Hand-over note after the visit to a chain of drink kiosks

They want a six-axis collaborative robot arm with a gripper that carries paper cups between dispensers and the counter. They run about 300 kiosks, mend the machines themselves and pay for every hour of standstill. With their roll-out and other customers I count on 2,000 arms a year.

What it must do:
- Payload 5 kg at the tool face, gripper included. A full cup weighs up to 0.5 kg, is 54 mm across where it's held, and its wall leans 6.4°. The hand approaches a standing cup from the side.
- Working radius 886.5 mm, from the shoulder axis to the last wrist axis; their kiosks are laid out for it.
- Every axis at least 130°/s. Base and wrist turn at least 150° to either side.
- Return to a taught point within 0.1 mm.
- Staff work beside it without a fence. It must notice a collision and stop, and hold its load if the power fails. ISO 10218-1 applies.
- Spilt drinks, steam and dust: IP54, 0 to 45 °C.

What it must fit:
- Counter with M8 fixing points on a 160 mm square. Footprint within 220 mm square, supply plug aside.
- At most 30 kg complete, so that two fitters can lift it.
- Our control box: 48 V and a CAN bus, 200 W on average.
- Tool face to ISO 9409-1-50-4-M6, with 24 V and some signal lines there for other tools.

Their own fitter should change a failed joint on site within an hour, from a small stock of spares.

They'll pay about 14,000 euros each, complete with gripper.

We have turning, milling, grinding, assembly and test in house. Regular suppliers do castings of every kind, forgings, mouldings, sheet work, extrusions, gears, coatings and circuit boards.

The designer's answer:

**What the kiosk asks of the joints**

At the working radius the payload alone puts 5 × 9.81 × 0.8865 = 43 N m on the shoulder, and the arm's own weight will more than double that. The 0.1 mm is harsher than it looks: one arc minute of play at 886.5 mm moves the hand 0.26 mm. The owner's fitters want few kinds of spares and joints that come off whole.

**Links that pass each other**

The radius is split into 408 mm of upper arm, 376 mm of forearm and a 102.5 mm wrist step. I could put both links in one plane with a forked elbow, but then the forearm folds against the upper arm. I set them side by side instead, 121.5 mm apart. With tubes of 90 and 75 mm that leaves 121.5 − 45 − 37.5 = 39 mm between them. The wrist steps back toward the upper arm, so the arm still can't fold quite flat.

Six joints fitted to their loads would be lightest. The elbow needs only about 45 N m: 25 for the payload and roughly 20 for forearm and wrist. I still give it the shoulder's joint. Three large and three small modules mean two joints on the spares shelf, and 6,000 of each size a year to share the tooling.

**Gear and motor**

A planetary gearbox is cheaper, but even one arc minute of backlash breaks the 0.1 mm. I take strain wave sets of 100 to 1.

Stretched out, the shoulder carries an estimated 126 N m. A size 25 set is rated at about 67 N m, so the large joint gets size 32, rated at 137. Its frameless motor gives 2.4 × 100 × 0.7 = 168 N m, so the gear sets the limit. At 150°/s the motor turns at 2,500 rpm, and it can do 2,770.

In the wrist, 5 kg at the tool face acts 139 mm from the fourth axis: 6.8 N m. The small motor gives 0.42 × 100 × 0.6 = 25 N m, less 3 for the seals, so 22. At 180°/s it turns at 3,000 of 3,800 rpm.

One crossed roller bearing holds each output. At the base it takes the arm's tipping moment, equal to 2 × 126 / 0.0742 = 3.4 kN on its roller circle, against a static rating of 24.3 kN. Eight M8 screws on a 20 mm radius carry the output. At the 207 N m peak each passes 207 / (8 × 0.02) = 1.3 kN by friction.

**Holding the cup when the power fails**

A spring-applied disc brake needs a coil that pulls a whole friction plate back. A pin that drops between the teeth of a ring needs a 1.5 W solenoid, which suits the 200 W budget. A rigid ring would send the shock of a stop into the gear, so mine lies between two oiled bronze rings under three wave washers at 450 N. With friction of 0.12 it slips at 2 × 450 × 0.12 × 0.0238 = 2.6 N m. A nut sets this between 2.4 and 2.8 N m, so the large joint holds at least 240 N m against 126.

The price is some sag. With four teeth the rotor may turn 90° before the pin catches, which is 0.9° at the joint.

**Housings, links and skins**

Milling T-shaped housings from solid would turn most of the metal into chips, and the price doesn't allow it. Pressure die casting leaves pores that the deep bores would open, and it can't carry the sand core of the curved elbow. So base, elbow and housings are gravity cast in A356 and machined only where they seat something.

The links are 6061 tubes, bonded at both ends, so another length needs no new mould. At its thinnest, 90 over 80 mm, the upper arm sees 126,000 × 45 / 1.21 million = 4.7 MPa, and 6061-T6 bears about 95 in fatigue; strength doesn't govern.

Gear cases and carriers are turned from 6061. The rotor shaft is 42CrMo4, ground where seals and bearings run. Caps are moulded in PC-ABS with 1.3° of draft on their sides and 0.6° on the skirt.

Against spills, each cap squeezes a foam gasket from 3 to 2 mm, O-rings close the flanges, and a rubber band covers each seam, or a plastic collar at the two ends of the upper arm.

**A seam that a fitter can open**

Each flange enters a socket and is held by radial countersunk screws, twelve M4 or eight M3, under the band or collar. At peak torque each M4 carries 207 / (12 × 0.053) = 325 N. The flange's threads lie 0.1 mm further from the socket's floor than the countersinks, so the heads draw it down. A set screw clocks it.

**Wires through the axes**

Slip rings would allow endless turning, which nobody asked for, and they wear. Four flexible wires, two for power and two for CAN, run from board to board through hollow shafts with bores of 22 and 8 mm. They're held on both sides of each joint and twist over 123 to 298 mm, so no twist reaches a plug. An 8 A fuse guards the lower arm and a 5 A fuse the thinner wrist wires.

Each joint has its driver board under its cap. In the large joints a gap pad leads the bridge's heat into the brake plate. Two encoders read rotor and output.

**The hand**

I buy an electric linkage gripper with 95 mm stroke and make the jaws. Each pad wraps 45° to either side of its middle. Opening moves each jaw 55 × (sin 51° − sin 25°) = 19.5 mm, so the pad ends stand about 38 mm from the cup's axis and its 27 mm radius passes. A wrap of 75° would leave 27 × cos 75° + 19.5 = 26.5 mm, too little.

The tool flange has an eight-pin socket with 24 V, four digital lines and two analogue inputs. The gripper speaks RS-485, which isn't among them. Its 4.8 mm cable beside the 3 mm harness would fill 7.8 of the wrist's 8 mm bore and jam when it twists, so until the tool board is changed it runs outside, tied to the links with free loops across the joints; the last two joints share one.

**Building and mending**

Motor with brake, and bearing with output hub, are built as units and screwed into the housing. The arm then grows from the base upward. The harnesses of the two links are laid in beforehand, the others are threaded as their joints come on, and the caps close before the gripper goes on. For a repair, the fitter frees the outside cable, takes off cap and bands, unplugs the board and opens the two seams of that joint. At the upper arm the plastic collars come off too.

**Check against the brief**

- Payload: not yet shown at the tool face. The estimated 126 N m is only 8% under the shoulder's 137, so it has to be worked out from weighed parts before release. In the jaws the lever from the fourth axis grows to 353 mm. There, by the same estimate, the joints allow 3.8 kg beyond the gripper, an estimated 17 of 22 N m at that axis and, with the arm stretched, nearly all of the shoulder's 137. The friction of the pads allows only 2.4 kg; a cup is far below that.
- Working radius: met, 408 + 376 + 102.5 = 886.5 mm.
- Speed: met, 150°/s in the large joints and 180°/s in the wrist, against 130.
- Travel: met by the joints, 175° each way against 150. Whether the outside cable's loops allow all of it is to be tested, unless the new tool board comes first. There are no hard stops; the controller must refuse poses where links would meet each other or the counter.
- Repeatability: to be tested. One step of the coarser, 17-bit encoder is 0.04 mm at full radius.
- Collision and ISO 10218-1: to be tested. Motor current senses contact; torque sensors would feel more but cost more. The performance level that the standard asks of the safety functions has to be worked out as well.
- Holding without power: missed. The torque suffices, but with the arm stretched, the sag of shoulder, elbow and first wrist joint before their pins catch can add up to about 35 mm at the cup. A hand may be under it, so the motors must hold while the pins drop, then ease each joint onto its tooth, also after a press of the stop button. If the mains fail, that takes an energy store ahead of the control box's 48 V cut-off, so that a stop still leaves the motors dead; its size and cost have to be worked out. Stops from full speed are to be tested. The jaws must keep the cup too: the model counts on a brake in the gripper, but its order names none, so it must ask for one or for a self-locking gearbox.
- IP54, 0 to 45 °C and 200 W: to be tested.
- Counter and footprint: met, M8 holes on a 160 mm square in a 190 mm square plate, where 220 is allowed.
- Mass: met by estimate, 26.8 of 30 kg complete; to be weighed.
- Supply: met for the arm, 48 V and CAN; missed for the gripper, which also needs 24 V and RS-485 from the control box, and the brief lists neither. So the tool board must turn CAN into RS-485 on two of its six signal lines, and that circuit has to be worked out; the gripper then plugs in at the tool face, and the long outside cable goes. The gripper's 0.8 A is all that the tool board's 24 V converter gives, so its peak current is to be checked. Tool face: met, four M6 on a 50 mm circle, with 24 V and six signal lines.
- Cup: shape and opening met. At full torque the gripper would press with 160 N on the cup and, with the jaws wide open, with 160 × cos 25° / cos 51° = 230 N. ISO/TS 15066 allows only 140 N on a hand or finger, so I order it with its motor current capped at half the torque. That leaves 80 N on the cup and 115 N wide open, where the force is greatest; we measure it there on every gripper, and on the first also the pressure, which that standard limits too. With a friction of 0.3 the two pads still carry 2 × 0.3 × 80 = 48 N. 3.8 kg weigh 37 N at rest, but could slip out in a hard stop. So I keep half the friction in hand and allow 48 / 2 / 9.81 = 2.4 kg in these jaws; a full cup weighs 0.5 kg. The force for paper is to be tested. The wrist's radius is 40 mm, so a level hand can't grip lower than that above the counter; the buyer has to tell us how high the cup is 54 mm across.
- Joint change within an hour: to be tested. The wrist is the slow one, since its contacts must be threaded through the narrow tube before they click into their plug.
- Price: not costed; parts and hours have to be priced against the 14,000 euros. Two joint sizes, cast housings and sensing by motor current serve it.

**Hands under the arm, signals for the gripper**

The model that follows doesn't yet have the store or the new tool board. Both hold up its release: the first guards hands, and without the second the gripper won't run on the control box.

design.py (build123d, millimetres) builds the pieces and their assembly, and ends with product, the parts list, where each made piece names the folder of its shop programs. Its other words: bodies: what moves as one, the first standing still; joins: how the copies of a body hold; joints: a tree, each at 0 in the pose drawn; stops: copies that meet at the end of a range; loops: pins that close a linkage; couples: gears, screws, belts and cables; order: each copy with the way it comes from, and how far; show: about six seconds of the product at work; stands: false if it is held, hung or bolted down; mounted: what a wall, door or bench holds; yearly: how many are made in a year; spec: the ratings, loads, sizes and flows of such a product; drives: what moves each axis; tools: tool points with their payload; unit: two parts of one bought reducer or screw; harnesses: wires and cables with their ends, holds and runs, cut to length; tolerances: datums, sizes and fits that matter, by piece. Part 1 of 3:

FILE: design.py
"""Six-axis collaborative arm, 5 kg payload, 886.5 mm working radius, on its mounting plate and with a cup gripper."""
import math
from collections import namedtuple

from build123d import *


# ---------------------------------------------------------------- axes
SHOULDER_HEIGHT = 122  # foot to J2
SHOULDER_OFFSET = 140.5  # J1 to the upper arm
UPPER_ARM = 408  # J2 to J3
ELBOW_OFFSET = 121.5  # upper arm back to the forearm
FOREARM = 376  # J3 to J4
WRIST = 102.5  # forearm to J5, and J4 to J6
TOOL_FACE = 94  # J5 to the tool face
TRAVEL = 175  # of each axis, to either side of its zero
RATIO = 100
POSE = {1: 15, 2: 13, 3: 144.5, 4: -22.5, 5: 74, 6: 90}  # degrees from each axis's zero

# ---------------------------------------------------------------- fits and threads
SLIP = 0.04  # off the diameter of a pilot
SNUG = 0.01  # off the gear case in its housing, and off the recesses that centre the gear; the outer piece is warmed to go on
BOND = 0.1  # off the diameter of a bonded spigot
TIGHT = 0.02  # interference of the cable tube in the hub
SEAT = 0.012  # interference of a bearing on the rotor shaft, or in it
NIP = 0.07  # the main bearing's seats are so much shallower than its rings, which are bought to a width of 0 / -0.02 and clamped from the side
STRETCH = 0.02  # of a rubber band on its neck
LEAD = 0.5  # lead-in chamfer
BREAK = 0.3  # broken edge
DRILL_POINT = 118
PITCH = {2.5: 0.45, 3: 0.5, 4: 0.7, 5: 0.8, 6: 1, 8: 1.25}
CLEAR = {2.5: 2.9, 3: 3.4, 4: 4.5, 5: 5.5, 6: 6.6, 8: 9}
CAP_HEAD = {2.5: (4.5, 2), 3: (5.5, 2.5), 4: (7, 3), 5: (8.5, 4), 6: (10, 5), 8: (13, 6)}  # ISO 4762: head, key
BUTTON_HEAD = {2.5: (4.7, 1.4, 1.5), 3: (5.7, 1.65, 2), 4: (7.6, 2.2, 2.5)}  # ISO 7380: head, height, key
SUNK_HEAD = {3: (6.72, 2), 4: (8.96, 2.5)}  # ISO 10642: head, key
SUNK = 0.2  # of a countersunk head, under the crown of the neck
SINK_RIM = 0.02  # a countersink's cone ends so far over that crown, clear of the shoulder beside it
DRAW = 0.1  # a flange's threads lie so much further from the floor than the neck's countersinks, so that the heads draw it down
SEAM_ZONE = 0.05  # position tolerance of those threads and countersinks
KEY_PROUD = 2  # of the clocking screw, over the port
PILLAR_FLATS = {2.5: 5, 3: 5.5}
PILLAR_STUD = 5

# ---------------------------------------------------------------- joint modules
SLANT = 15  # of the cap's rim
CAP_DRAFT, SKIRT_DRAFT = 1.3, 0.6
GASKET, GASKET_GAP = 3, 2  # closed-cell foam, free and squeezed
CAP_WASHER, CAP_WASHER_T = {2.5: (2.7, 6), 3: (3.2, 7)}, 0.5  # nylon; it seals the screw's hole
WEAR_RING, WEAR_PLAY = 0.8, 0.4  # 0.15 of the play is left with all sizes at their limits
O_CORD, O_DEPTH = 1.5, 1.2
THIN_CORD, THIN_DEPTH, THIN_WIDTH, SEAL_CHAMFER = 1, 0.8, 1.3, 1.4  # thin O-rings, in a groove or in the corner of a bore
BUSH_RIM = 1
BOARD = 1.6
PEG_D, PEG_BACK, PEG_PITCH = 1.7, 3.25, {"Nano-Fit 2x2": 2.5, "Nano-Fit 3": 5}  # the two pegs of a Molex Nano-Fit header, behind its mouth
AIR_GAP, MAGNET_OVER, SLOTS, POLES = 0.6, 2, 18, 20
BRAKE_TEETH, BRAKE_PLAY, BRAKE_SPRINGS = 4, 0.2, 3  # the play is that of the rings on their hub
SPRING_BITE = 0.2  # the wave washers are drawn so far into each face that they press on
PIN_GAP = 0.7  # over the toothed ring; the brake pin is drawn lifted, as under power
TRACK, TRACK_GAP, READER = 1.2, 0.5, 1.5  # the rotor's encoder ring, the air over it, and the reader
LIP_KEY, STACK_DOWEL = 5, 45  # degrees: one lip screw stands out of step, and dowels clock the stack, so that all fits one way only
LIP_DOWELS = 4  # they key the gear case to the housing
HEAT_PAD, HEAT_PAD_AT = (30, 20, 6), (-5, -38)  # under the bridge of a large driver
GRIP_RIM, GRIP_LIP = 1.5, 1  # of the grommet that holds the bus on the axis
CLIP_WALL, CLIP_JAW, CLIP_PAD = 1, 4, (14, 14, 1.5)
LEADS_ANGLE = 202  # where the motor's leads leave their carrier


class Module:
    """Sizes of the large and the small joint. The origin is where the port's axis crosses the joint's; +z is the cap, +x the port."""

    def __init__(m, name):
        pick = lambda large, small: large if name == "Large" else small
        m.name = name
        # housing, cap and band
        m.r = pick(118, 77) / 2
        m.port_r = m.r - 1
        m.blend = pick(3, 2)
        m.out = pick(64, 50)  # origin to the output end
        m.out_edge = pick(1, 0.8)
        m.port = pick(67, 45)  # origin to the port's shoulder
        m.span = pick(SHOULDER_OFFSET, WRIST)  # origin to that of the module on the port
        m.band = m.span - m.out - m.port
        m.top = pick(85, 57)
        m.rim = pick(47, 31)  # height of the slanted rim at the axis
        m.crescent = pick(((-55, -60), (-9, -31), (40, -60)), ((-35, -47), (-4, -29), (29, -47)))
        m.crescent_depth = pick(0.6, 0.4)
        m.cap_r = pick(56.5, 36.5)
        m.cap_edge = pick(5, 3)
        m.cap_wall = pick(2.2, 1.8)
        m.skirt = pick(1.5, 1.2)  # of the cap, down over the rim
        m.skirt_wall = pick(1.5, 1.3)
        m.skirt_blend = pick(1.4, 1.2)  # of the step above the skirt
        m.rib_pitch, m.ribs = pick((5.5, 18), (4, 16))
        m.rib_gap, m.rib_depth = pick((2.2, 0.6), (1.5, 0.4))
        m.plain_field = pick(((-16.5, 23), (16.5, 47)), ((-12, 15), (12, 30)))  # two corners of it; it widens toward the port
        m.well_land = pick(2.5, 1.5)  # plain ring round each screw's well
        m.key_x, m.key_screw = pick((64.2, (4, 10)), (42.2, (3, 8)))  # the clocking screw on top of the port
        # seam between an output and a port, along the output's z
        m.neck_r = pick(113, 72.5) / 2
        m.socket_r = pick(106, 67) / 2
        m.shoulder = m.port - m.span
        m.neck_end = pick(-62.2, -49.2)
        m.floor = pick(-80, -63.5)
        m.seam = m.shoulder + m.band / 2
        m.key = m.key_x - m.span
        m.seam_screw, m.seam_count = pick(((4, 10), 12), ((3, 8), 8))
        m.pocket_r, m.pocket_x = pick((48.5, 44), (29.5, 30))  # cast hollow of the port
        m.window = pick((24, -10, 44), (16, -7, 27))  # cable way into the barrel: width, from, to
        # lip, output bearing and output
        m.bore_r = pick(110, 70) / 2
        m.relief_r = m.bore_r + BREAK
        m.case_ring, m.seam_ring = (round(2 * (r - THIN_CORD)) for r in (m.bore_r, m.socket_r))
        m.lip = m.neck_end + (WEAR_RING + WEAR_PLAY)
        m.main_seal = pick((70, 78, 5), (38, 48, 4))
        m.main_bearing = pick((60, 90, 13), (30, 55, 10))
        m.rollers = pick((74.2, 4.9), (42.1, 3.8))  # circle and diameter
        m.main0 = m.lip + m.main_seal[2]
        m.main1 = m.main0 + m.main_bearing[2]
        # The lip screws are of class 12.9, tightened to 3.5 and 0.9 N m. The dowels between them are pressed into the gear case and set in the lip
        # with retaining compound; they alone pass 530 and 90 N m, at 130 and 75 MPa on the lip.
        m.lip_screw, m.lip_count, m.lip_r = pick(((4, 14), 12, 49), ((2.5, 10), 8, 30.5))
        m.lip_dowel, m.lip_dowel0 = pick((5, 14), (3, 10)), m.lip + 0.5
        m.hub0 = m.main0 + pick(5, 4)
        m.dish_r, m.dish = pick((46, -73), (28, -57))
        m.heads = pick(-63, -51.5)  # seat of the output screws
        # The output screws are of class 12.9. Tightened to 32 and 4.5 N m, they pass 530 and 90 N m by friction.
        m.out_screw, m.out_count, m.out_r, m.out_hole = pick(((8, 40), 8, 20, 8.8), ((4, 30), 8, 12, 4.3))
        m.tube_r, m.tube_bore_r = pick((12.5, 11), (5, 4))
        m.tube_tip_r = m.tube_r - pick(0.5, 0.2)
        m.collar_r, m.collar = pick((14.5, 2), (8.8, 1.5))  # of the cable tube
        # strain wave gear
        m.teeth_r = pick(81.28, 50.8) / 2  # sizes 32 and 20
        m.boss_r, m.boss_bore_r, m.boss = pick((26, 13, 6.8), (16, 8, 4.3))
        m.flex0 = m.main1 + pick(4.2, 2.2)
        m.clamp = pick(10, 6.5)
        m.spline0 = m.flex0 + pick(23.8, 21.3)
        m.spline1 = m.spline0 + pick(14, 7.5)
        m.pilot_r, m.pilot = pick((45, 2.5), (28, 2))  # a spigot on each face of the circular spline centres gear case and front carrier
        m.case1, m.carrier0 = m.spline0 - m.pilot, m.spline1 - m.pilot  # the faces of its flange
        # The spline screws are of class 12.9. Tightened to 8.5 and 1.8 N m, they pass 540 and 115 N m by friction.
        m.spline_screw, m.spline_count, m.spline_r = pick(((5, 40), 12, 50), ((3, 25), 12, 31))
        m.throat_r, m.ledge_r = pick((42, 42), (26.3, 23.5))  # the ledge is the main bearing's shoulder
        m.dowel, m.dowel_out = pick(((4, 16), 5), ((2, 10), 2.5))  # and how far it enters the circular spline
        m.o_ring = round(2 * (m.pilot_r - O_CORD))
        m.cam_screw, m.cam_count, m.cam_r = pick(((3, 20), 6, 16.5), ((2.5, 10), 4, 7.75))
        # motor
        m.shaft0, m.shaft_bore_r = m.spline1 - 2, pick(13, 5.5)
        m.rotor_seal = pick((40, 47, 4), (20, 25, 3))
        m.front_bearing = pick((40, 52, 7), (20, 27, 4))
        m.rear_bearing = m.front_bearing
        m.flange0 = m.spline1 + pick(5, 3.5)
        m.flange1 = m.flange0 + pick(5, 3)
        m.front0 = m.spline1 + m.rotor_seal[2] + 2
        m.front1 = m.front0 + m.front_bearing[2]
        m.stator_r, m.gap_r, m.rotor_bore_r = pick((42.5, 31.5, 25.5), (25, 17.5, 13))
        m.stack, m.coil, m.stator_rim = pick((23, 5.5, 2.2), (14, 4, 1.6))
        m.stack0 = m.front1 + 1 + MAGNET_OVER
        m.stack1 = m.stack0 + m.stack
        m.cup_r = pick(45, 27)
        m.coil_room = (m.gap_r + 0.3, m.stator_r - m.stator_rim + 1)
        m.rear0 = m.stack1 + MAGNET_OVER + 1.5
        m.rear1 = m.rear0 + m.rear_bearing[2]
        m.notch, m.notch_r = pick((12, 40), (8, 24))  # for the motor's leads
        # The stiff large cable tube stands free on its hub, so that the main bearing alone holds the output. A bearing steadies the slender small one.
        m.tube_seal, m.tube_bearing = pick(((25, 31, 4), None), ((10, 14, 3), (10, 15, 4)))  # between rotor shaft and cable tube
        m.mouth_r = pick(16.2, 7.7)  # of the rotor shaft's bore
        m.seal1 = m.rear0 + pick(1, -0.5)
        m.steady0 = m.seal1 + 0.5
        # Brake: a pin catches a light toothed ring, which three nested wave washers hold between oiled friction rings that are keyed to the rotor.
        # As drawn the washers are squeezed by 2.3 and 1.6 mm to 450 and 150 N. The preload ring is a nut: after running in, it is turned
        # until the ring slips at 2.4 to 2.8 and 0.42 to 0.5 N m, and locked. Its travel covers friction values from 0.10 to 0.15.
        m.stub_r, m.sleeve_r, m.sleeve_flat, m.shrink = pick((18.5, 21.5, 20.3, 0.04), (9, 11.25, 10.3, 0.03))
        m.nut_pitch, m.nut_travel, m.spanner_pin = pick((0.75, 0.3, 2), (0.5, 0.2, 1.2))
        m.nut0 = m.rear1 + m.nut_travel + 0.4
        m.lining_r, m.lining = pick((26, 0.8), (14, 0.5))
        m.ring_r, m.star_r, m.tooth, m.star = pick((28, 36, 10, 1.5), (15.5, 21, 6, 1))
        m.washer = pick((43.5, 51.6, 0.7, 1.6), (23, 27.6, 0.35, 1))  # bore, outside, sheet and fitted height; free they stand 3.9 and 2.6 high
        m.brake0 = m.rear1 + pick(3.5, 2.3)
        m.star0 = m.brake0 + m.lining
        m.star1 = m.star0 + m.star
        m.springs = [m.star1 + m.lining + k * m.washer[2] for k in range(BRAKE_SPRINGS)]
        m.brake1 = m.springs[-1] + m.washer[3]
        m.brake_flange = pick(1.3, 1)
        m.pin_r, m.pin_d, m.stroke = pick((34, 6, 3), (20, 4, 2.5))
        m.solenoid_d, m.solenoid_h, m.solenoid_thread = pick((16, 18, (10, 1)), (11, 15, (8, 0.75)))
        m.rim_r = m.star_r + pick(1, 0.6)  # inside the carrier's rim, on which the brake plate lies
        m.plate, m.plate_screw = pick((6, (4, 12)), (4, (2.5, 8)))
        m.plate_r = (m.rim_r + m.cup_r) / 2  # circle of its screws and dowels
        m.plate0 = m.star1 + PIN_GAP
        m.plate1 = m.plate0 + m.plate
        # encoders and driver
        m.track_r = pick((20.5, 24.5), (10.5, 13))  # the rotor's encoder ring
        m.tracks = m.plate1  # a flat gauge on the plate holds both rings level with it while their glue sets
        m.out_track_r, m.out_track = m.mouth_r - 0.7, 4  # the output's encoder ring
        m.reader0 = m.tracks + TRACK_GAP
        m.reader1 = m.reader0 + READER
        m.reader_r, m.ear_r, m.ear_angle = pick((25.5, 34, 120), (14, 19.5, 90))
        m.pillar, m.pillar_r, m.pillars = pick((3, 49, (5, 12)), (2.5, 30.5, (5, 6)))
        m.board0 = m.plate1 + m.pillars[0]
        m.board1 = m.board0 + BOARD
        m.board_r, m.board_flat = pick((53.5, 45), (33.8, 28))  # the flats let the wires and the bus plug pass
        m.plug_way = pick(20, 6)  # hole for the grommet; the large one lets the bus plug pass
        m.cap_seat = m.board1 + m.pillars[1]
        m.cap_screw = (m.pillar, 6)
        m.clip_d = pick(4, 3)  # the harness's clip on the edge of the brake plate
        m.clip_x, m.clip_y = m.board_flat + CLIP_WALL + m.clip_d / 2, pick(13, 7)  # it stands beside the plug's way
        # the driver's sockets: the middle of each mouth and the way it faces
        m.bus_plug, m.motor_plug = pick(("VH 4", "MR30 3"), ("Nano-Fit 2x2", "Nano-Fit 3"))
        m.mouths = pick({"tube": (0, 24, 270), "port": (36, 0, 0), "motor": (-31, -19, 180), "brake": (-19, 0, 90), "encoder": (-40, 17, 180),
                         "wrist": (17, 23, 270)},
                        {"tube": (0, 16, 270), "port": (19, 0, 0), "motor": (-17.5, -12.6, 180), "brake": (-9, 0, 90), "encoder": (-23, 12.5, 180)})


LARGE, SMALL = Module("Large"), Module("Small")
MODULE = {1: LARGE, 2: LARGE, 3: LARGE, 4: SMALL, 5: SMALL, 6: SMALL}
READER_SCREW = (2.5, 6)

# ---------------------------------------------------------------- base and links
PLATE, PLATE_T, PLATE_CORNER, TABLE_PITCH = 190, 15, 6, 160
FOOT_D, FOOT_T, FOOT_PCD, FOOT_DRAFT = 170, 22, 146, 2
FOOT_SPOT_D, FOOT_SEAT, FOOT_BOLT, WASHER = 18, 21, (8, 35), (8.4, 16, 1.6)
BASE_D, BASE_FLOOR, BASE_BLEND, BASE_EDGE = 120, 10, 3, 1
BOSS_W, BOSS_TOP, BOSS_FACE, INLET_Z = 36, 46, 82, 30
INLET_D, INLET_FLANGE, INLET_T, INLET_HOLES, INLET_BACK, INLET_SCREW, INLET_RING = 20, 26, 3, 19.8, 14, (2.5, 8), 21  # M23 flange socket
EARTH_AT, EARTH_SCREW, EARTH_LUG = (-22, 26), (4, 6), 1.6
MOUNT, MOUNT_AT, MOUNT_SCREW = (9.5, 15, 7), (-24, 0), (3, 8)  # saddle for the harness's tie
DOWEL, TOOL_PIN = (6, 16), 6  # and how far it enters the tool flange
FOOT_PIN_D, FOOT_SLOT, FOOT_SLOT_DEPTH = DOWEL[0] + SLIP / 2, (8, DOWEL[0] + SLIP), 9  # one dowel stands in a round hole, the other in a slot that points at it
UPPER_D, UPPER_BORE, UPPER_SEAT, UPPER_START, UPPER_LAP = 90, 78, 80, 80, 40  # bore and lap
FLANGE_BORE = 68
COLLAR_H, COLLAR_SCREW_R, COLLAR_ANGLES, COLLAR_SCREW, COLLAR_WALL = 32, 50, (15, 75, 105, 165), (3, 8), 2
FORE_D, FORE_BORE, FORE_START, FORE_LAP, FORE_RING = 75, 65, 81, 30, 4  # bore and lap
FORE_END = FOREARM - (SMALL.span + SMALL.neck_end) - BREAK
BEND_TOP, BEND_END, ELBOW_WALL, ELBOW_BORE = 42, 72, 7, 56  # wall and bore
LEDGE_R, LEDGE_T = 46.5, (4, 8)  # the ledge under the elbow's socket, at its edge and in the wall

# ---------------------------------------------------------------- tool end
TOOL_D, TOOL_STEP, TOOL_ROOM_D, TOOL_FLOOR = 76, 6, 60, -80  # room and floor
ISO_D, ISO_PCD, ISO_RECESS, ISO_RECESS_DEPTH = 63, 50, 31.5, 6  # ISO 9409-1-50-4-M6
OUTLET_Z, OUTLET_FACE, OUTLET_THREAD, OUTLET_PITCH, OUTLET_BACK = -71, 36.5, 10, 0.75, 10  # M8 tool socket
TOOL_PILLAR_R, TOOL_PILLAR_ANGLES, TOOL_BOARD_D, TOOL_BOARD_FLAT = 24.5, (22, 112, 248), 57, 18
TOOL_MOUTHS = {"tube": (3, -13, 90), "outlet": (-8, 0, 180)}
TOOL_TIE, TIE_HOLE = (3, 0), 3  # the bus is tied to the web between two holes in the board
TOOL_NETS = {"GND": "white", "+24V": "brown", "DIO0": "green", "DIO1": "yellow", "DIO2": "grey", "DIO3": "pink", "AI0": "blue", "AI1": "red"}
ADAPTER_D, ADAPTER_T, ADAPTER_PILOT, ADAPTER_SEAT, ADAPTER_SCREW = 70, 12, 4, 5.5, (6, 14)
GRIP_FOOT, GRIP_PILOT, GRIP_SCREW, GRIP_SCREW_R, GRIP_ANGLES = 8, 2, (4, 16), 30, (72, 108, 252, 288)
GRIP_W, GRIP_T, GRIP_L, GRIP_SLOT, GRIP_ROOT = 75, 46, 95, 28, 40
CRANK_AT, LINK_AT, LINK_L, LINK_W, LINK_T, LINK_PIN = (30, 66), (13, 86), 55, 11, 6, 5
CRANK_KNEE, PIVOT_SCREW, GLAND = (32, 22), (3, 6), (9, 6)
LINK_ANGLE, LINK_SHUT, LINK_OPEN = 25, 8, 51  # the jaws meet before the fingers do
FINGER_IN, FINGER_L, FINGER_T, FINGER_HOLES = 8, 34, 8, (16, 27)
JAW_T, JAW_H, JAW_WRAP, JAW_WALL, JAW_SCREW = 8, 15, 45, 5, (4, 14)
CUP_D, CUP_AT, CUP_TAPER, JAW_PAD = 54, 96, 6.4, 2  # the pad is of rubber and leans as a paper cup's wall does

OUTER_CABLE, TIE_W, TIE_T, TIE_HEAD = 4.8, 3.6, 1.1, (4.5, 6, 6)  # the gripper's cable and its ties
CAP_TIES = {1: ("Waist tie", 120), 2: ("Shoulder tie", -88), 4: ("First wrist tie", -90), 5: ("Second wrist tie", -55)}  # and where round the cap the cable lies
UPPER_TIE, FORE_TIE = (296, 157), (110, 200)  # along the link, and round it

UP = (Align.CENTER, Align.CENTER, Align.MIN)
DOWN = (Align.CENTER, Align.CENTER, Align.MAX)
sin, cos, tan = (lambda a, f=f: f(math.radians(a)) for f in (math.sin, math.cos, math.tan))


# ================================================================ sketches and holes that many pieces share
def chamfered(profile):
    """The corners of a profile; a third number at a point is its chamfer."""
    corners = []
    for before, point, after in zip(profile[-1:] + profile[:-1], profile, profile[1:] + profile[:1]):
        if len(point) == 2:
            corners.append(point)
            continue
        for other in (before, after):
            share = point[2] / math.dist(point[:2], other[:2])
            corners.append((point[0] + (other[0] - point[0]) * share, point[1] + (other[1] - point[1]) * share))
    return corners


def half_section(profile, plane=Plane.XZ):
    with BuildSketch(plane) as sketch:
        with BuildLine():
            Polyline(*chamfered(profile), close=True)
        make_face()
    return sketch.sketch


def ring_profile(inner, outer, z0, z1, *edge):
    return [(inner, z0, *edge), (outer, z0, *edge), (outer, z1, *edge), (inner, z1, *edge)]


def make_ring(*sizes):
    with BuildPart() as ring:
        revolve(half_section(ring_profile(*sizes)), Axis.Z)
    return ring.part


# A set of like holes. Each place has its z out of the metal; thread is the tapped depth, sink the countersink's diameter.
Holes = namedtuple("Holes", "name places d depth thread through sink reamed flat pitch pointed", defaults=(0, False, 0, False, False, 0, False))


def tapped(name, places, d, engaged):
    """Blind threads for screws that reach so far in."""
    thread = math.ceil(2 * (engaged + 1.5 * PITCH[d])) / 2
    return Holes(name, places, d, thread + 2 * PITCH[d], thread, pitch=PITCH[d])


def tapped_through(name, places, d, wall, pitch=0):
    return Holes(name, places, d, wall, wall, True, pitch=pitch or PITCH[d])


def clearance(name, places, d, wall):
    return Holes(name, places, CLEAR[d], wall, through=True)


def spread(count, start=0):
    return [start + 360 * k / count for k in range(count)]


def on_face(r, angles, z, way=1):
    """Places on a circle, in a face that looks up (1) or down (-1)."""
    return [Rot(0, 0, a) * Pos(r, 0, z) * Rot(90 - 90 * way, 0, 0) for a in angles]


def on_rim(r, angles, z):
    return [Rot(0, 0, a) * Pos(r, 0, z) * Rot(0, 90, 0) for a in angles]


def hole_cutter(h):
    r, core = h.d / 2, (h.d - h.pitch) / 2
    side = [(r, BREAK), (r, -h.depth)]
    if h.sink:
        side = [(h.sink / 2 + SINK_RIM, SINK_RIM), (r, r - h.sink / 2), (r, -h.depth)]
    elif 0 < h.thread < h.depth:
        side = [(r, BREAK), (r, -h.thread), (core, -h.thread), (core, -h.depth)]
    with BuildPart() as cutter:
        revolve(half_section([(0, side[0][1]), *side, (0, -h.depth - h.pointed * r / tan(DRILL_POINT / 2))]), Axis.Z)
    return cutter.part


def drill(*sets):
    for h in sets:
        cutter = hole_cutter(h)
        add([place * cutter for place in h.places], mode=Mode.SUBTRACT)


# ================================================================ the seam: a flange in a socket, screwed through the neck
def port_frame(m):
    """The frame of the module, or tube flange, that sits on a housing's port."""
    return Plane((m.span, 0, 0), (0, 0, 1), (1, 0, 0)).location


def neck_profile(m):
    """From the shoulder up the neck and down to the socket's floor."""
    return [(m.neck_r, m.shoulder), (m.neck_r, m.neck_end, BREAK), (m.socket_r, m.neck_end, LEAD), (m.socket_r, m.floor)]


def neck_holes(m, frame, outer_r):
    d = m.seam_screw[0]
    screws = [frame * p for p in on_rim(m.neck_r, spread(m.seam_count), m.seam)]
    key = [frame * p for p in on_rim(outer_r, [0], m.key)]
    return [Holes("seam screws", screws, CLEAR[d], m.neck_r - m.socket_r + 0.5, through=True, sink=SUNK_HEAD[d][0] + 2 * SUNK),
            tapped_through("clocking screw", key, d, outer_r - m.socket_r + 0.5)]


def spigot_holes(m):
    d, length = m.seam_screw
    return [tapped("seam screws", on_rim(m.socket_r, spread(m.seam_count), m.seam + DRAW), d, length + SUNK - m.neck_r + m.socket_r),
            Holes("clocking hole", on_rim(m.socket_r, [0], m.key), d + 2 * DRAW, m.key_screw[1] - KEY_PROUD - m.port_r + m.socket_r + 0.5, pointed=True)]


# ================================================================ housing, cap, gasket, band
def slanted(height):
    return Plane((0, 0, height), (cos(SLANT), 0, sin(SLANT)), (-sin(SLANT), 0, cos(SLANT)))


def crescents(m):
    with BuildPart() as skin:
        with BuildSketch(Plane.XZ):
            with BuildLine():
                ThreePointArc(*m.crescent)
                Line(m.crescent[2], m.crescent[0])
            make_face()
        extrude(amount=m.r + 1, both=True)
        Cylinder(m.r - m.crescent_depth, m.out, align=DOWN, mode=Mode.SUBTRACT)
    return skin.part


def housing_skin(m, out, port, rim):
    """The solid T, to the given ends."""
    with BuildPart() as tee:
        with BuildSketch(Plane((0, 0, -out), (-1, 0, 0), (0, 0, 1))):
            Circle(m.r)
        extrude(amount=out + m.top)
        with BuildSketch(Plane((0, 0, 0), (0, 0, -1), (1, 0, 0))):
            Circle(m.port_r)
        extrude(amount=port)
        fillet(tee.edges().filter_by(GeomType.BSPLINE), m.blend)
        split(bisect_by=slanted(rim), keep=Keep.BOTTOM)
        add(crescents(m), mode=Mode.SUBTRACT)
    return tee.part


def port_hollow(m, end):
    """The cast pocket over the barrel, and the cable window through it."""
    width, low, high = m.window
    with BuildPart() as hollow:
        with BuildSketch(Plane.YZ.offset(m.pocket_x)):
            Circle(m.pocket_r)
        extrude(amount=end - m.pocket_x)
        Cylinder(m.r - BREAK, 2 * m.r, rotation=(0, 0, 180), mode=Mode.SUBTRACT)
        with BuildSketch(Plane.YZ.offset(m.pocket_x - 5)):
            with Locations((0, (low + high) / 2)):
                SlotOverall(high - low, width, rotation=90)
        extrude(amount=end - m.pocket_x + 5)
    return hollow.part


def barrel_profile(m):
    """The bored inside, from the cap's end down through the lip."""
    seal_r, skirt_r = m.main_seal[1] / 2, m.neck_r + 0.5
    return [(m.relief_r, m.top), (m.relief_r, m.case1), (m.bore_r, m.case1 - 1), (m.bore_r, m.main0), (seal_r, m.main0),
            (seal_r, m.lip + LEAD), (seal_r + LEAD, m.lip), (skirt_r, m.lip), (skirt_r, -m.out)]


def out_edge(m):
    """The broken edge beside the seam band."""
    return [(m.r - m.out_edge, -m.out), (m.r + BREAK, m.out_edge + BREAK - m.out)]


def lip_places(m, z):
    return on_face(m.lip_r, [LIP_KEY, *spread(m.lip_count)[1:]], z, -1)


def lip_dowel_places(m, z, way=-1):
    return on_face(m.spline_r, spread(LIP_DOWELS, -180 / m.lip_count), z, way)


def lip_holes(m):
    return [clearance("lip screws", lip_places(m, m.lip), m.lip_screw[0], m.main0 - m.lip),
            Holes("lip dowels", lip_dowel_places(m, m.lip), m.lip_dowel[0] + BOND, m.main0 - m.lip, through=True, reamed=True)]


def make_housing(m):
    with BuildPart() as housing:
        add(housing_skin(m, m.out, m.port, m.rim))
        revolve(port_frame(m) * half_section([(0, m.floor), (m.socket_r, m.floor), (m.socket_r, m.neck_end), (0, m.neck_end)]), Axis.X, mode=Mode.SUBTRACT)
        revolve(port_frame(m) * half_section([*neck_profile(m)[:3], (m.socket_r, m.shoulder)]), Axis.X)
        revolve(half_section([(0, m.top), *barrel_profile(m), (0, -m.out)], Plane.YZ), Axis.Z, mode=Mode.SUBTRACT)
        revolve(half_section([*out_edge(m), (m.r + BREAK, -m.out)], Plane.YZ), Axis.Z, mode=Mode.SUBTRACT)
        add(port_hollow(m, m.port), mode=Mode.SUBTRACT)
        drill(*lip_holes(m), *neck_holes(m, port_frame(m), m.port_r))
    return housing.part


def slanted_cone(r, draft, low, high, m):
    """A cone of radius r at the rim's highest point, between two slanted planes."""
    peak = m.rim + m.r * tan(SLANT)
    with BuildPart() as cone:
        Cone(r + peak * tan(draft), r - (m.top - peak) * tan(draft), m.top, align=UP)
        split(bisect_by=slanted(low), keep=Keep.TOP)
        split(bisect_by=slanted(high), keep=Keep.BOTTOM)
    return cone.part


def cap_ledge(m):
    return m.rim + GASKET_GAP / cos(SLANT)


def cap_well_r(m):
    return CAP_WASHER[m.pillar][1] / 2 + 0.2


def cap_skin(m):
    with BuildPart() as skin:
        Cone(m.cap_r + m.top * tan(CAP_DRAFT), m.cap_r, m.top, align=UP)
        fillet(skin.edges().sort_by(Axis.Z)[-1], m.cap_edge)
        split(bisect_by=slanted(m.rim), keep=Keep.TOP)
        add(slanted_cone(m.r + 0.2 + m.skirt_wall, SKIRT_DRAFT, m.rim - m.skirt, cap_ledge(m) + m.cap_wall, m))
        step = skin.faces().filter_by(slanted(0)).sort_by(Axis((0, 0, 0), slanted(0).z_dir))[-1]
        fillet(step.edges(), m.skirt_blend)
        with BuildSketch(Plane.XY.offset(m.top)):  # grooves between the ribs, round a plain field
            with GridLocations(m.rib_pitch, 0, m.ribs, 1):
                Rectangle(m.rib_gap, 2 * m.r)
            Polygon(*[(x, -y) for x, y in m.plain_field], *reversed(m.plain_field), align=None, mode=Mode.SUBTRACT)
            with PolarLocations(m.pillar_r, 4, 45):
                Circle(cap_well_r(m) + m.well_land, mode=Mode.SUBTRACT)
        extrude(amount=-m.rib_depth, mode=Mode.SUBTRACT)
        with Locations((0, 0, m.cap_seat + m.cap_wall)):
            with PolarLocations(m.pillar_r, 4, 45):
                Cone(cap_well_r(m), cap_well_r(m) + 0.2, m.top - m.cap_seat, align=UP, mode=Mode.SUBTRACT)
    return skin.part


def cap_room(m):
    roof, boss = m.top - m.cap_wall - m.rib_depth / 2, 2 * cap_well_r(m) + 1.5 * m.cap_wall
    with BuildPart() as room:
        Cone(m.cap_r - m.cap_wall + roof * tan(CAP_DRAFT), m.cap_r - m.cap_wall, roof, align=UP)
        fillet(room.edges().sort_by(Axis.Z)[-1], m.cap_edge - m.cap_wall)
        split(bisect_by=slanted(m.rim), keep=Keep.TOP)
        add(slanted_cone(m.r + 0.2, SKIRT_DRAFT, m.rim - m.skirt - 1, cap_ledge(m), m))
        with BuildSketch(Plane.XY.offset(m.cap_seat)):  # screw bosses, run into the wall
            with PolarLocations(m.pillar_r + boss / 2, 4, 45):
                SlotCenterToCenter(boss, boss)
        extrude(amount=m.top - m.cap_seat, taper=-2, mode=Mode.SUBTRACT)
        with Locations((0, 0, m.cap_seat + m.cap_wall)):
            with PolarLocations(m.pillar_r, 4, 45):
                Cylinder(CLEAR[m.pillar] / 2, m.cap_wall + 1, align=DOWN)
    return room.part


def make_cap(m):
    with BuildPart() as cap:
        add(cap_skin(m))
        add(cap_room(m), mode=Mode.SUBTRACT)
    return cap.part


def make_cap_gasket(m):
    with BuildPart() as gasket:
        with BuildSketch():
            Ellipse((m.r - 0.2) / cos(SLANT), m.r - 0.2)
            Ellipse(m.relief_r / cos(SLANT), m.relief_r, mode=Mode.SUBTRACT)
        extrude(amount=GASKET)
    return gasket.part


def make_seam_band(m):
    return make_ring(round(2 * m.neck_r * (1 - STRETCH)) / 2, m.port_r, 0, m.band - 0.5)


def wear_ring_profile(m):
    return ring_profile(m.socket_r + 0.2, m.neck_r + 0.2, m.neck_end, m.neck_end + WEAR_RING)


def make_wear_ring(m):
    with BuildPart() as ring:
        revolve(half_section(wear_ring_profile(m)), Axis.Z)
    return ring.part


# ================================================================ output side of a joint
def output_flange_profile(m):
    rim_r, pilot_r, land_r = m.socket_r - SLIP / 2, (m.main_bearing[0] - SLIP) / 2, m.main_seal[0] / 2
    step_r, step = m.lip_r - CAP_HEAD[m.lip_screw[0]][0] / 2 - 1, m.lip - m.lip_screw[0] - 0.5  # passes the heads of the lip screws
    well_r, bore_r, bush_r = m.out_r + CAP_HEAD[m.out_screw[0]][0] / 2 + 1, m.tube_r, m.tube_r + BUSH_RIM + 0.1
    return [(m.dish_r, m.floor, LEAD), (rim_r, m.floor, SEAL_CHAMFER), (rim_r, step, BREAK), (step_r, step), (step_r, m.neck_end, BREAK), (land_r, m.neck_end),
            (land_r, m.main0, LEAD), (pilot_r, m.main0), (pilot_r, m.hub0, LEAD), (bush_r, m.hub0), (bush_r, m.hub0 - BUSH_RIM),
            (bore_r, m.hub0 - BUSH_RIM), (bore_r, m.heads, BREAK), (well_r, m.heads), (well_r, m.dish, 1), (m.dish_r, m.dish)]


def output_holes(m, low, high):
    return Holes("output screws", on_face(m.out_r, spread(m.out_count), high), m.out_hole, high - low, through=True)


def make_output_flange(m):
    with BuildPart() as flange:
        revolve(half_section(output_flange_profile(m)), Axis.Z)
        drill(output_holes(m, m.heads, m.hub0), *spigot_holes(m))
    return flange.part


def cable_bush_profile(m):
    """It lines the flange's bore, where the twisting wires come out; its rim is shut in under the cable tube."""
    seat_r, rim_r, low, rim = m.tube_r - BOND / 2, m.tube_r + BUSH_RIM, m.heads - 1, m.hub0 - BUSH_RIM
    return [(m.tube_bore_r, low, LEAD), (seat_r, low, 0.2), (seat_r, rim), (rim_r, rim), (rim_r, m.hub0), (m.tube_bore_r, m.hub0)]


def make_cable_bush(m):
    with BuildPart() as bush:
        revolve(half_section(cable_bush_profile(m)), Axis.Z)
    return bush.part


def hub_bore_r(m):
    return m.boss_bore_r - TIGHT / 2


def output_hub_profile(m):
    seat_r, flange_r, shoulder = m.main_bearing[0] / 2, m.main_seal[0] / 2, m.main1 - NIP
    return [(m.collar_r + 0.1, m.hub0), (seat_r, m.hub0, BREAK), (seat_r, shoulder), (flange_r, shoulder), (flange_r, m.flex0 - LEAD), (m.boss_r, m.flex0),
            (hub_bore_r(m), m.flex0), (hub_bore_r(m), m.hub0 + m.collar + 0.1, BREAK), (m.collar_r + 0.1, m.hub0 + m.collar + 0.1)]


def make_output_hub(m):
    with BuildPart() as hub:
        revolve(half_section(output_hub_profile(m)), Axis.Z)
        drill(output_holes(m, m.hub0, m.flex0))
    return hub.part


def clamp_ring_profile(m):
    return ring_profile(m.boss_bore_r + 0.1, m.out_r + m.out_screw[0], m.flex0 + m.boss, m.flex0 + m.boss + m.clamp, LEAD)


def clamp_ring_holes(m):
    return tapped_through("output screws", on_face(m.out_r, spread(m.out_count), m.flex0 + m.boss + m.clamp), m.out_screw[0], m.clamp)


def make_clamp_ring(m):
    with BuildPart() as ring:
        revolve(half_section(clamp_ring_profile(m)), Axis.Z)
        drill(clamp_ring_holes(m))
    return ring.part


def cable_tube_seats(m):
    """Radius and ends of the flexspline's pilot, of the stretch on which the seal runs, and of the encoder ring's seat."""
    pilot, tip = m.flex0 + m.boss + m.clamp, m.tracks - m.out_track - 0.5
    return [(m.boss_bore_r, m.hub0 + 0.1 + m.collar, pilot), (m.tube_r - SLIP / 4, pilot + 1, tip - 1), (m.tube_tip_r - SLIP / 4, tip, m.reader1)]


def cable_tube_profile(m, stock=0):
    """It centres the flexspline on the hub, keeps the wires off the rotor, and carries the output's encoder ring."""
    (pilot_r, collar, pilot), (run_r, run0, run1), (tip_r, tip0, tip1) = cable_tube_seats(m)
    low = collar - m.collar
    return [(m.tube_bore_r, low, LEAD), (m.collar_r, low), (m.collar_r, collar), (pilot_r + stock, collar), (pilot_r + stock, pilot), (run_r + stock, run0),
            (run_r + stock, run1), (tip_r + stock, tip0), (tip_r + stock, tip1, 0.2 + stock), (m.tube_bore_r, tip1, BREAK)]


def make_cable_tube(m):
    with BuildPart() as tube:
        revolve(half_section(cable_tube_profile(m)), Axis.Z)
    return tube.part


# ================================================================ case side of a joint
def recess_r(m):
    return m.pilot_r - SNUG / 2


def gear_case_recess(m):
    """Radius and floor of the recess for the circular spline's spigot and its O-ring."""
    return recess_r(m), m.case1 - m.pilot - O_DEPTH


def gear_case_profile(m):
    seat_r, outer_r, shoulder, floor = m.main_bearing[1] / 2, m.bore_r - SNUG / 2, m.main1 - NIP, gear_case_recess(m)[1]
    under_cup = [(m.throat_r, m.flex0 - 0.4, 1.5), (m.ledge_r, m.flex0 - 0.4)] if m.ledge_r < m.throat_r else []
    return [(seat_r, m.main0, BREAK), (outer_r, m.main0, SEAL_CHAMFER), (outer_r, m.case1, BREAK), (recess_r(m), m.case1, BREAK), gear_case_recess(m),
            (m.throat_r, floor), *under_cup, (m.ledge_r, shoulder), (seat_r, shoulder)]


def spline_places(m, z):
    return on_face(m.spline_r, spread(m.spline_count), z)


def stack_dowel(m, z, way=1):
    return on_face(m.spline_r, [STACK_DOWEL], z, way)


def plate_dowels(m, z):
    return on_face(m.plate_r, spread(2, m.ear_angle), z)


def gear_case_holes(m):
    return [tapped("lip screws", lip_places(m, m.main0), m.lip_screw[0], m.lip + m.lip_screw[1] - m.main0),
            Holes("lip dowels", lip_dowel_places(m, m.main0), m.lip_dowel[0], m.lip_dowel0 + m.lip_dowel[1] - m.main0 + 0.5, reamed=True),
            tapped("spline screws", spline_places(m, m.case1), m.spline_screw[0], m.case1 - m.flange1 + m.spline_screw[1]),
            Holes("dowel", stack_dowel(m, m.case1), m.dowel[0], m.dowel[1] - m.dowel_out + 0.5, reamed=True)]


def make_gear_case(m):
    with BuildPart() as case:
        revolve(half_section(gear_case_profile(m)), Axis.Z)
        drill(*gear_case_holes(m))
    return case.part


def carrier_spigot_r(m):
    return m.stator_r + (SLIP + SNUG) / 2


def front_seat(m):
    """Radius and floor of the seat for the front bearing."""
    return (m.front_bearing[1] - SNUG) / 2, m.front0


def front_carrier_profile(m):
    outer_r, seat_r, seal_r, spigot_r = m.bore_r - 0.2, front_seat(m)[0], m.rotor_seal[1] / 2, carrier_spigot_r(m)
    recess, stop_r = m.spline1 + O_DEPTH, seal_r - 0.6
    return [(recess_r(m), m.carrier0, BREAK), (outer_r, m.carrier0, LEAD), (outer_r, m.flange0, BREAK), (spigot_r, m.flange0), (spigot_r, m.flange0 + 2, LEAD),
            (seat_r + 3, m.flange0 + 2), (seat_r + 3, m.front1, BREAK), (seat_r, m.front1, BREAK), (seat_r, m.front0), (stop_r, m.front0),
            (stop_r, recess + m.rotor_seal[2]), (seal_r, recess + m.rotor_seal[2]), (seal_r, recess, BREAK), (recess_r(m), recess)]


def front_carrier_holes(m):
    wall = m.flange0 - m.carrier0
    return [clearance("spline screws", spline_places(m, m.flange0), m.spline_screw[0], wall),
            Holes("dowel", stack_dowel(m, m.flange0), m.dowel[0], wall, through=True, reamed=True)]


def make_front_carrier(m):
    with BuildPart() as carrier:
        revolve(half_section(front_carrier_profile(m)), Axis.Z)
        drill(*front_carrier_holes(m))
    return carrier.part


def motor_carrier_profile(m):
    flange_r, seat_r, coil_r, rear_r = m.bore_r - 0.2, m.stator_r + SLIP / 2, m.coil_room[1], (m.rear_bearing[1] + SLIP / 2) / 2
    return [(seat_r, m.flange0, LEAD), (flange_r, m.flange0, BREAK), (flange_r, m.flange1, BREAK), (m.cup_r, m.flange1), (m.cup_r, m.plate0, BREAK),
            (m.rim_r, m.plate0, BREAK), (m.rim_r, m.rear1), (rear_r, m.rear1), (rear_r, m.rear0 + 0.5, BREAK), (coil_r, m.rear0 + 0.5), (coil_r, m.stack1),
            (seat_r, m.stack1)]


def motor_carrier_holes(m):
    wall = m.flange1 - m.flange0
    return [clearance("spline screws", on_face(m.spline_r, spread(m.spline_count), m.flange0, -1), m.spline_screw[0], wall),
            Holes("dowel", stack_dowel(m, m.flange0, -1), m.dowel[0] + 0.1, wall, through=True)]


def carrier_rim_holes(m):
    return [tapped("plate screws", on_face(m.plate_r, spread(4, 45), m.plate0), m.plate_screw[0], m.plate_screw[1] - m.plate),
            Holes("plate dowels", plate_dowels(m, m.plate0), m.dowel[0], m.dowel[1] - (m.reader1 - m.plate0) + 0.5, reamed=True)]


def rim_slot(m):
    """Width and depth of the slots through the rim: room for the brake pin on one side, and for the edge clip on the other."""
    return m.pin_d + 2, m.stroke + 1


def make_motor_carrier(m):
    with BuildPart() as carrier:
        revolve(half_section(motor_carrier_profile(m)), Axis.Z)
        revolve(half_section(ring_profile(*m.coil_room, m.rear0, m.stack1 + m.coil + 1)), Axis.Z, mode=Mode.SUBTRACT)
        with BuildSketch(Plane.XY.offset(m.stack1 + 1)):  # notch for the motor's leads
            with PolarLocations(m.notch_r + m.notch / 2, 1, LEADS_ANGLE):
                SlotCenterToCenter(m.notch, m.notch)
        extrude(amount=m.plate0 - m.stack1, mode=Mode.SUBTRACT)
        with Locations((-m.r / 2, 0, m.plate0), (m.r / 2, m.clip_y, m.plate0)):
            Box(m.r, *rim_slot(m), align=DOWN, mode=Mode.SUBTRACT)
        drill(*motor_carrier_holes(m), *carrier_rim_holes(m))
    return carrier.part


def plate_outline(m):
    with BuildSketch() as outline:
        Circle(m.board_r)
        Rectangle(2 * m.board_flat, 2 * m.r, mode=Mode.INTERSECT)
        fillet(outline.vertices(), 2)
    return outline.sketch


def brake_plate_outline(m):
    with BuildSketch() as outline:
        add(plate_outline(m))
        Circle(m.lining_r + 0.7, mode=Mode.SUBTRACT)
    return outline.sketch


def brake_plate_holes(m):
    t, (nose, pitch) = m.plate, m.solenoid_thread
    return [tapped_through("solenoid", on_face(m.pin_r, [180], t), nose, t, pitch),
            tapped_through("encoder reader", on_face(m.ear_r, spread(2, m.ear_angle), t), READER_SCREW[0], t),
            tapped_through("pillars", on_face(m.pillar_r, spread(4, 45), t), m.pillar, t),
            clearance("plate screws", on_face(m.plate_r, spread(4, 45), t), m.plate_screw[0], t),
            Holes("dowels", plate_dowels(m, t), m.dowel[0] + SLIP / 2, t, through=True, reamed=True)]


def make_brake_plate(m):
    with BuildPart() as plate:
        extrude(brake_plate_outline(m), m.plate)
        drill(*brake_plate_holes(m))
    return plate.part


def driver_board_outline(m):
    with BuildSketch() as outline:
        add(plate_outline(m))
        Circle(m.plug_way / 2, mode=Mode.SUBTRACT)
        with Locations((-m.pin_r - m.solenoid_d, 0)):
            SlotCenterToCenter(2 * m.solenoid_d, m.solenoid_d + 2, mode=Mode.SUBTRACT)
    return outline.sketch


def pegs(plug, mouth):
    x, y, angle = mouth
    return [Pos(x, y) * Rot(0, 0, angle) * Pos(-PEG_BACK, side * PEG_PITCH[plug] / 2) for side in (1, -1) if plug in PEG_PITCH]


def make_driver_board(m):
    plugs = {"tube": m.bus_plug, "port": m.bus_plug, "motor": m.motor_plug, "wrist": SMALL.bus_plug}
    with BuildPart() as board:
        extrude(driver_board_outline(m), BOARD)
        with Locations(*[peg for name, mouth in m.mouths.items() for peg in pegs(plugs.get(name), mouth)]):
            Hole(PEG_D / 2)
        with PolarLocations(m.pillar_r, 4, 45):
            Hole(m.pillar / 2 + 0.1)
    return board.part


# ================================================================ rotor and brake
def rotor_shaft_seats(m):
    """Radius and ends of the ground seats: for cam, seal and front bearing, for the magnets, for the rear bearing, and for the brake hub."""
    step = m.rear1 - 0.2
    return [((m.front_bearing[0] + SEAT) / 2, m.shaft0, m.front1), (m.rotor_bore_r - SLIP / 2, m.stack0 - MAGNET_OVER, m.stack1 + MAGNET_OVER),
            ((m.rear_bearing[0] + SEAT) / 2, m.rear0, step), (m.stub_r, step, m.brake1)]


def steady_seats(m):
    """Radius and ends of the ground bore for the cable tube's bearing, where there is one."""
    return [((m.tube_bearing[1] - SEAT) / 2, m.steady0, m.steady0 + m.tube_bearing[2])] if m.tube_bearing else []


def rotor_shaft_profile(m, stock=0):
    (front_r, _, _), (seat_r, low, high), (rear_r, _, step), _ = rotor_shaft_seats(m)
    seal_r, seal0 = m.tube_seal[1] / 2, m.seal1 - m.tube_seal[2]
    to_seal = [(m.mouth_r, m.steady0 + 2), (seal_r, m.steady0)]
    for r, steady0, steady1 in steady_seats(m):
        to_seal = [(m.mouth_r, steady1 + 0.5), (r - stock / 2, steady1), (r - stock / 2, steady0), (seal_r, steady0, 0.2)]
    return [(m.shaft_bore_r, m.shaft0), (front_r + stock, m.shaft0, LEAD + stock), (front_r + stock, m.front1), (front_r + 1, m.front1), (front_r + 1, low),
            (seat_r + stock, low, LEAD + stock), (seat_r + stock, high), (m.rotor_bore_r + 1.5, high), (m.rotor_bore_r + 1.5, high + 1), (rear_r + 1, high + 1), (rear_r + 1, m.rear0),
            (rear_r + stock, m.rear0), (rear_r + stock, step, BREAK + stock), (m.stub_r + stock, step), (m.stub_r + stock, m.brake1, BREAK + stock), (m.mouth_r, m.brake1, BREAK),
            *to_seal, (seal_r, seal0), (m.shaft_bore_r, seal0)]


def rotor_shaft_holes(m):
    return tapped("cam screws", on_face(m.cam_r, spread(m.cam_count), m.shaft0, -1), m.cam_screw[0], m.spline0 + m.cam_screw[1] - m.shaft0)


def make_rotor_shaft(m):
    with BuildPart() as shaft:
        revolve(half_section(rotor_shaft_profile(m)), Axis.Z)
        drill(rotor_shaft_holes(m))
    return shaft.part


def nut_thread(m, male):
    """The fine thread of the brake hub's sleeve, or that of the preload ring."""
    low, high = (m.rear1, m.brake0 + m.nut_travel) if male else (m.nut0, m.brake0)
    return {"male": male, "d": 2 * m.sleeve_r, "pitch": m.nut_pitch, "from": [0, 0, low], "to": [0, 0, high]}


def brake_hub_profile(m):
    """Its end stands on the rear bearing's inner ring."""
    bore_r, pilot_r, flange, high = m.stub_r - m.shrink / 2, m.track_r[0] - SLIP / 2, m.brake1 + m.brake_flange, m.tracks - 0.2
    return [(bore_r, m.rear1, BREAK), (m.sleeve_r, m.rear1, BREAK), (m.sleeve_r, m.brake1), (m.lining_r, m.brake1),
            (m.lining_r, flange, BREAK), (pilot_r, flange), (pilot_r, high, 0.2), (bore_r, high, BREAK)]

def make_brake_hub(m):
    with BuildPart() as hub:
        revolve(half_section(brake_hub_profile(m)), Axis.Z)
        with BuildSketch(Plane.XY.offset(m.rear1)):  # two flats key the friction rings
            with PolarLocations(m.sleeve_flat, 2, 90):
                Rectangle(m.sleeve_r, 2 * m.sleeve_r, align=(Align.MIN, Align.CENTER))
        extrude(amount=m.springs[1] - m.rear1, mode=Mode.SUBTRACT)
    return hub.part


def friction_ring_outline(m):
    with BuildSketch() as bore:
        Circle(m.sleeve_r + BRAKE_PLAY / 2)
        Rectangle(2 * m.lining_r, 2 * m.sleeve_flat + BRAKE_PLAY, mode=Mode.INTERSECT)
    with BuildSketch() as ring:
        Circle(m.lining_r)
        add(bore.sketch, mode=Mode.SUBTRACT)
    return ring.sketch


def make_friction_ring(m):
    with BuildPart() as ring:
        extrude(friction_ring_outline(m), m.lining)
    return ring.part


def toothed_ring_outline(m):
    with BuildSketch() as star:
        Circle(m.ring_r)
        with PolarLocations(m.ring_r, BRAKE_TEETH, 180 / BRAKE_TEETH):
            RectangleRounded(2 * (m.star_r - m.ring_r), m.tooth, 1)
        fillet([v for v in star.vertices() if abs(math.hypot(v.X, v.Y) - m.ring_r) < 0.01 and abs(v.Y) > 0.01], 2)
        Circle(m.sleeve_r + BRAKE_PLAY / 2, mode=Mode.SUBTRACT)
    return star.sketch


def make_toothed_ring(m):
    with BuildPart() as ring:
        extrude(toothed_ring_outline(m), m.star)
    return ring.part


def preload_ring_holes(m):
    return Holes("pin spanner", on_face((m.sleeve_r + m.lining_r) / 2, spread(2), m.brake0), m.spanner_pin, m.brake0 - m.nut0, through=True)


def make_preload_ring(m):
    with BuildPart() as ring:
        revolve(half_section(ring_profile(m.sleeve_r, m.lining_r, m.nut0, m.brake0)), Axis.Z)
        drill(preload_ring_holes(m))
    return ring.part


def make_wave_washer(m):
    bore, outside, sheet, high = m.washer
    rise = high - sheet + 2 * SPRING_BITE
    wave = lambda d: Edge.make_spline([(d / 2 * cos(a), d / 2 * sin(a), rise * (1 + cos(3 * a)) / 2 - SPRING_BITE) for a in spread(36)], periodic=True)
    with BuildPart() as washer:
        extrude(Face.make_surface_from_curves(wave(bore), wave(outside)), sheet, dir=(0, 0, 1))
    return washer.part


# ================================================================ bought units of a joint
def make_main_bearing_ring(m, outer):
    """The row of crossed rollers is drawn as a ridge on the inner ring."""
    (bore, outside, width), p, h = m.main_bearing, m.rollers[0] / 2, m.rollers[1] * 0.7
    r, edge = (p + 0.25, outside / 2) if outer else (p - 0.25, bore / 2)
    ridge = p + h + (0.05 if outer else 0)
    with BuildPart() as ring:
        revolve(half_section([(edge, 0, LEAD), (r, 0), (r, width / 2 - h), (ridge, width / 2), (r, width / 2 + h), (r, width), (edge, width, LEAD)]), Axis.Z)
    return ring.part


def make_bearing_ring(sizes, outer):
    bore, outside, width = sizes
    parting = bore / 2 + (outside - bore) / 5
    return make_ring(parting + 0.03, outside / 2, 0, width) if outer else make_ring(bore / 2, parting, 0, width)


def make_lip_seal(sizes):
    inner, outer, width = (sizes[0] - SLIP) / 2, sizes[1] / 2, sizes[2]
    wall = min(0.8, (outer - inner) / 3.2)
    with BuildPart() as seal:
        revolve(half_section([(inner + 0.5, 0), (outer, 0), (outer, width), (outer - wall, width), (outer - wall, 1), (inner + 1.5 * wall, 1),
                              (inner + wall, width - 0.8), (inner, width - 0.8), (inner, width - 1.4)]), Axis.Z)
    return seal.part


def o_ring_groove(bore):
    return half_section(ring_profile(bore / 2, bore / 2 + THIN_WIDTH, 0, THIN_DEPTH))


def make_o_ring(bore, cord):
    with BuildPart() as ring:
        Torus((bore + cord) / 2, cord / 2)
    return ring.part


def make_circular_spline(m):
    bore_r, low, wall = m.teeth_r + 0.05, m.case1 - m.pilot, m.carrier0 - m.case1
    with BuildPart() as ring:  # the fine teeth are drawn as smooth faces
        revolve(half_section([(m.throat_r, low), (m.pilot_r, low, 0.2), (m.pilot_r, m.case1), (m.bore_r, m.case1, BREAK), (m.bore_r, m.carrier0, BREAK),
                              (m.pilot_r, m.carrier0), (m.pilot_r, m.spline1, 0.2), (bore_r, m.spline1), (bore_r, m.spline0)]), Axis.Z)
        drill(clearance("spline screws", spline_places(m, m.carrier0), m.spline_screw[0], wall),
              Holes("dowels", stack_dowel(m, m.carrier0), m.dowel[0] + 0.2, wall, through=True))
    return ring.part


def make_flexspline(m):
    r, t, low = m.teeth_r - 0.05, m.teeth_r / 40, m.flex0
    with BuildPart() as cup:
        revolve(half_section([(m.boss_bore_r, low), (m.boss_r, low), (m.boss_r, low + t), (r - t / 2, low + t, 3 * t), (r - t / 2, m.spline0 - t), (r, m.spline0),
                              (r, m.spline1), (r - 1.5 * t, m.spline1), (r - 1.5 * t, low + 2 * t, 2.5 * t), (m.boss_r, low + 2 * t),
                              (m.boss_r, low + m.boss), (m.boss_bore_r, low + m.boss)]), Axis.Z)
        drill(output_holes(m, low, low + m.boss))
    return cup.part


def make_wave_generator(m):
    r, race, high, seat_r = m.teeth_r * (1 - 1.5 / 40) - 0.1, m.teeth_r / 14, m.spline1 - BREAK, (m.front_bearing[0] + SEAT + SNUG) / 2
    with BuildPart() as cam:  # the groove is where the flexible bearing's balls run
        revolve(half_section([(m.shaft_bore_r, m.spline0), (r, m.spline0, BREAK), (r, high), (r - race, high), (r - race, high - race), (r - 3 * race, high - race),
                              (r - 3 * race, high), (seat_r, high), (seat_r, m.shaft0), (m.shaft_bore_r, m.shaft0)]), Axis.Z)
        drill(clearance("cam screws", on_face(m.cam_r, spread(m.cam_count), m.shaft0), m.cam_screw[0], m.shaft0 - m.spline0))
    return cam.part


def make_motor_stator(m):
    with BuildPart() as stack:
        with BuildSketch():
            Circle(m.stator_r)
            Circle(m.gap_r, mode=Mode.SUBTRACT)
            with PolarLocations(m.gap_r, SLOTS):
                Rectangle(2.4, 1.2, mode=Mode.SUBTRACT)
        extrude(amount=m.stack)
    return stack.part


def make_motor_windings(m):
    inner, outer = m.gap_r + 1.3, m.stator_r - m.stator_rim
    with BuildPart() as windings:
        for low in (-m.coil, m.stack):
            revolve(half_section(ring_profile(inner, outer, low, low + m.coil, m.coil / 5)), Axis.Z)
        with Locations((0, 0, -m.coil), (0, 0, m.stack + m.coil)):
            with PolarLocations((inner + outer) / 2, SLOTS, 180 / SLOTS):
                Box(outer - inner + 2, 1, m.coil, mode=Mode.SUBTRACT)
    return windings.part


def make_motor_rotor(m):
    outer = m.gap_r - AIR_GAP
    with BuildPart() as rotor:
        with BuildSketch(Plane.XY.offset(-MAGNET_OVER)):
            Circle(outer)
            Circle(m.rotor_bore_r, mode=Mode.SUBTRACT)
            with PolarLocations(outer, POLES):
                Rectangle(outer - m.rotor_bore_r, 0.5, mode=Mode.SUBTRACT)
        extrude(amount=m.stack + 2 * MAGNET_OVER)
    return rotor.part


def make_encoder_reader(m):
    """The motor carrier's dowels pass through the brake plate and centre it."""
    with BuildPart() as reader:
        with BuildSketch(Plane.XY.offset(m.reader0)):
            Circle(m.reader_r)
            SlotCenterToCenter(2 * m.plate_r, 7, rotation=m.ear_angle)
            Circle(m.tube_r + 0.5, mode=Mode.SUBTRACT)
            with PolarLocations(m.plate_r, 2, m.ear_angle):
                Circle((m.dowel[0] + SLIP) / 2, mode=Mode.SUBTRACT)
        extrude(amount=READER)
        with Locations((0, 0, m.plate1)):
            with PolarLocations(m.ear_r, 2, m.ear_angle):
                Cylinder(3, TRACK_GAP, align=UP)
                Hole(CLEAR[READER_SCREW[0]] / 2)
    return reader.part


def make_brake_solenoid(m):
    """Its steel nose is screwed through the whole plate, and guides the pin down to the toothed ring."""
    guide_r, room_r, nose_r, r = m.pin_d / 2 + 0.03, m.pin_d / 2 + 1.1, m.solenoid_thread[0] / 2, m.solenoid_d / 2
    with BuildPart() as coil:
        revolve(half_section([(guide_r, -m.plate), (nose_r, -m.plate, BREAK), (nose_r, 0), (r, 0), (r, m.solenoid_h, LEAD), (0, m.solenoid_h),
                              (0, m.solenoid_h - 3), (room_r, m.solenoid_h - 3), (room_r, 3), (guide_r, 3)]), Axis.Z)
    return coil.part


def make_brake_pin(m):
    r = m.pin_d / 2
    with BuildPart() as pin:
        revolve(half_section([(0, -m.plate), (r, -m.plate, BREAK), (r, 3 + m.stroke), (r + 1, 3 + m.stroke), (r + 1, m.solenoid_h - 3), (0, m.solenoid_h - 3)]), Axis.Z)
    return pin.part


def make_heat_pad():
    with BuildPart() as pad:
        Box(*HEAT_PAD, align=UP)
    return pad.part


def make_cable_grip(m, bundle):
    """A slit grommet; the board's hole shuts it on the wires."""
    r, rim_r = m.plug_way / 2, m.plug_way / 2 + GRIP_RIM
    with BuildPart() as grip:
        revolve(half_section([(bundle / 2, -GRIP_LIP, BREAK), (rim_r, -GRIP_LIP, LEAD), (rim_r, 0), (r, 0), (r, BOARD), (rim_r, BOARD),
                              (rim_r, BOARD + GRIP_LIP, LEAD), (bundle / 2, BOARD + GRIP_LIP, BREAK)]), Axis.Z)
    return grip.part


# ================================================================ mounting plate and base
def mounting_plate_holes():
    corners = [Pos(0, 0, PLATE_T) * p for p in GridLocations(TABLE_PITCH, TABLE_PITCH, 2, 2).local_locations]
    return [clearance("table bolts", corners, 8, PLATE_T), tapped_through("foot bolts", on_face(FOOT_PCD / 2, spread(4), PLATE_T), FOOT_BOLT[0], PLATE_T),
            Holes("dowels", on_face(FOOT_PCD / 2, spread(2, 45), PLATE_T), DOWEL[0], DOWEL[1] / 2 + 0.5, reamed=True)]


def make_mounting_plate():
    with BuildPart() as plate:
        with BuildSketch():
            RectangleRounded(PLATE, PLATE, PLATE_CORNER)
        extrude(amount=PLATE_T)
        drill(*mounting_plate_holes())
    return plate.part


BASE_SEAM = Pos(0, 0, SHOULDER_HEIGHT)
BASE_TOP = SHOULDER_HEIGHT + LARGE.shoulder
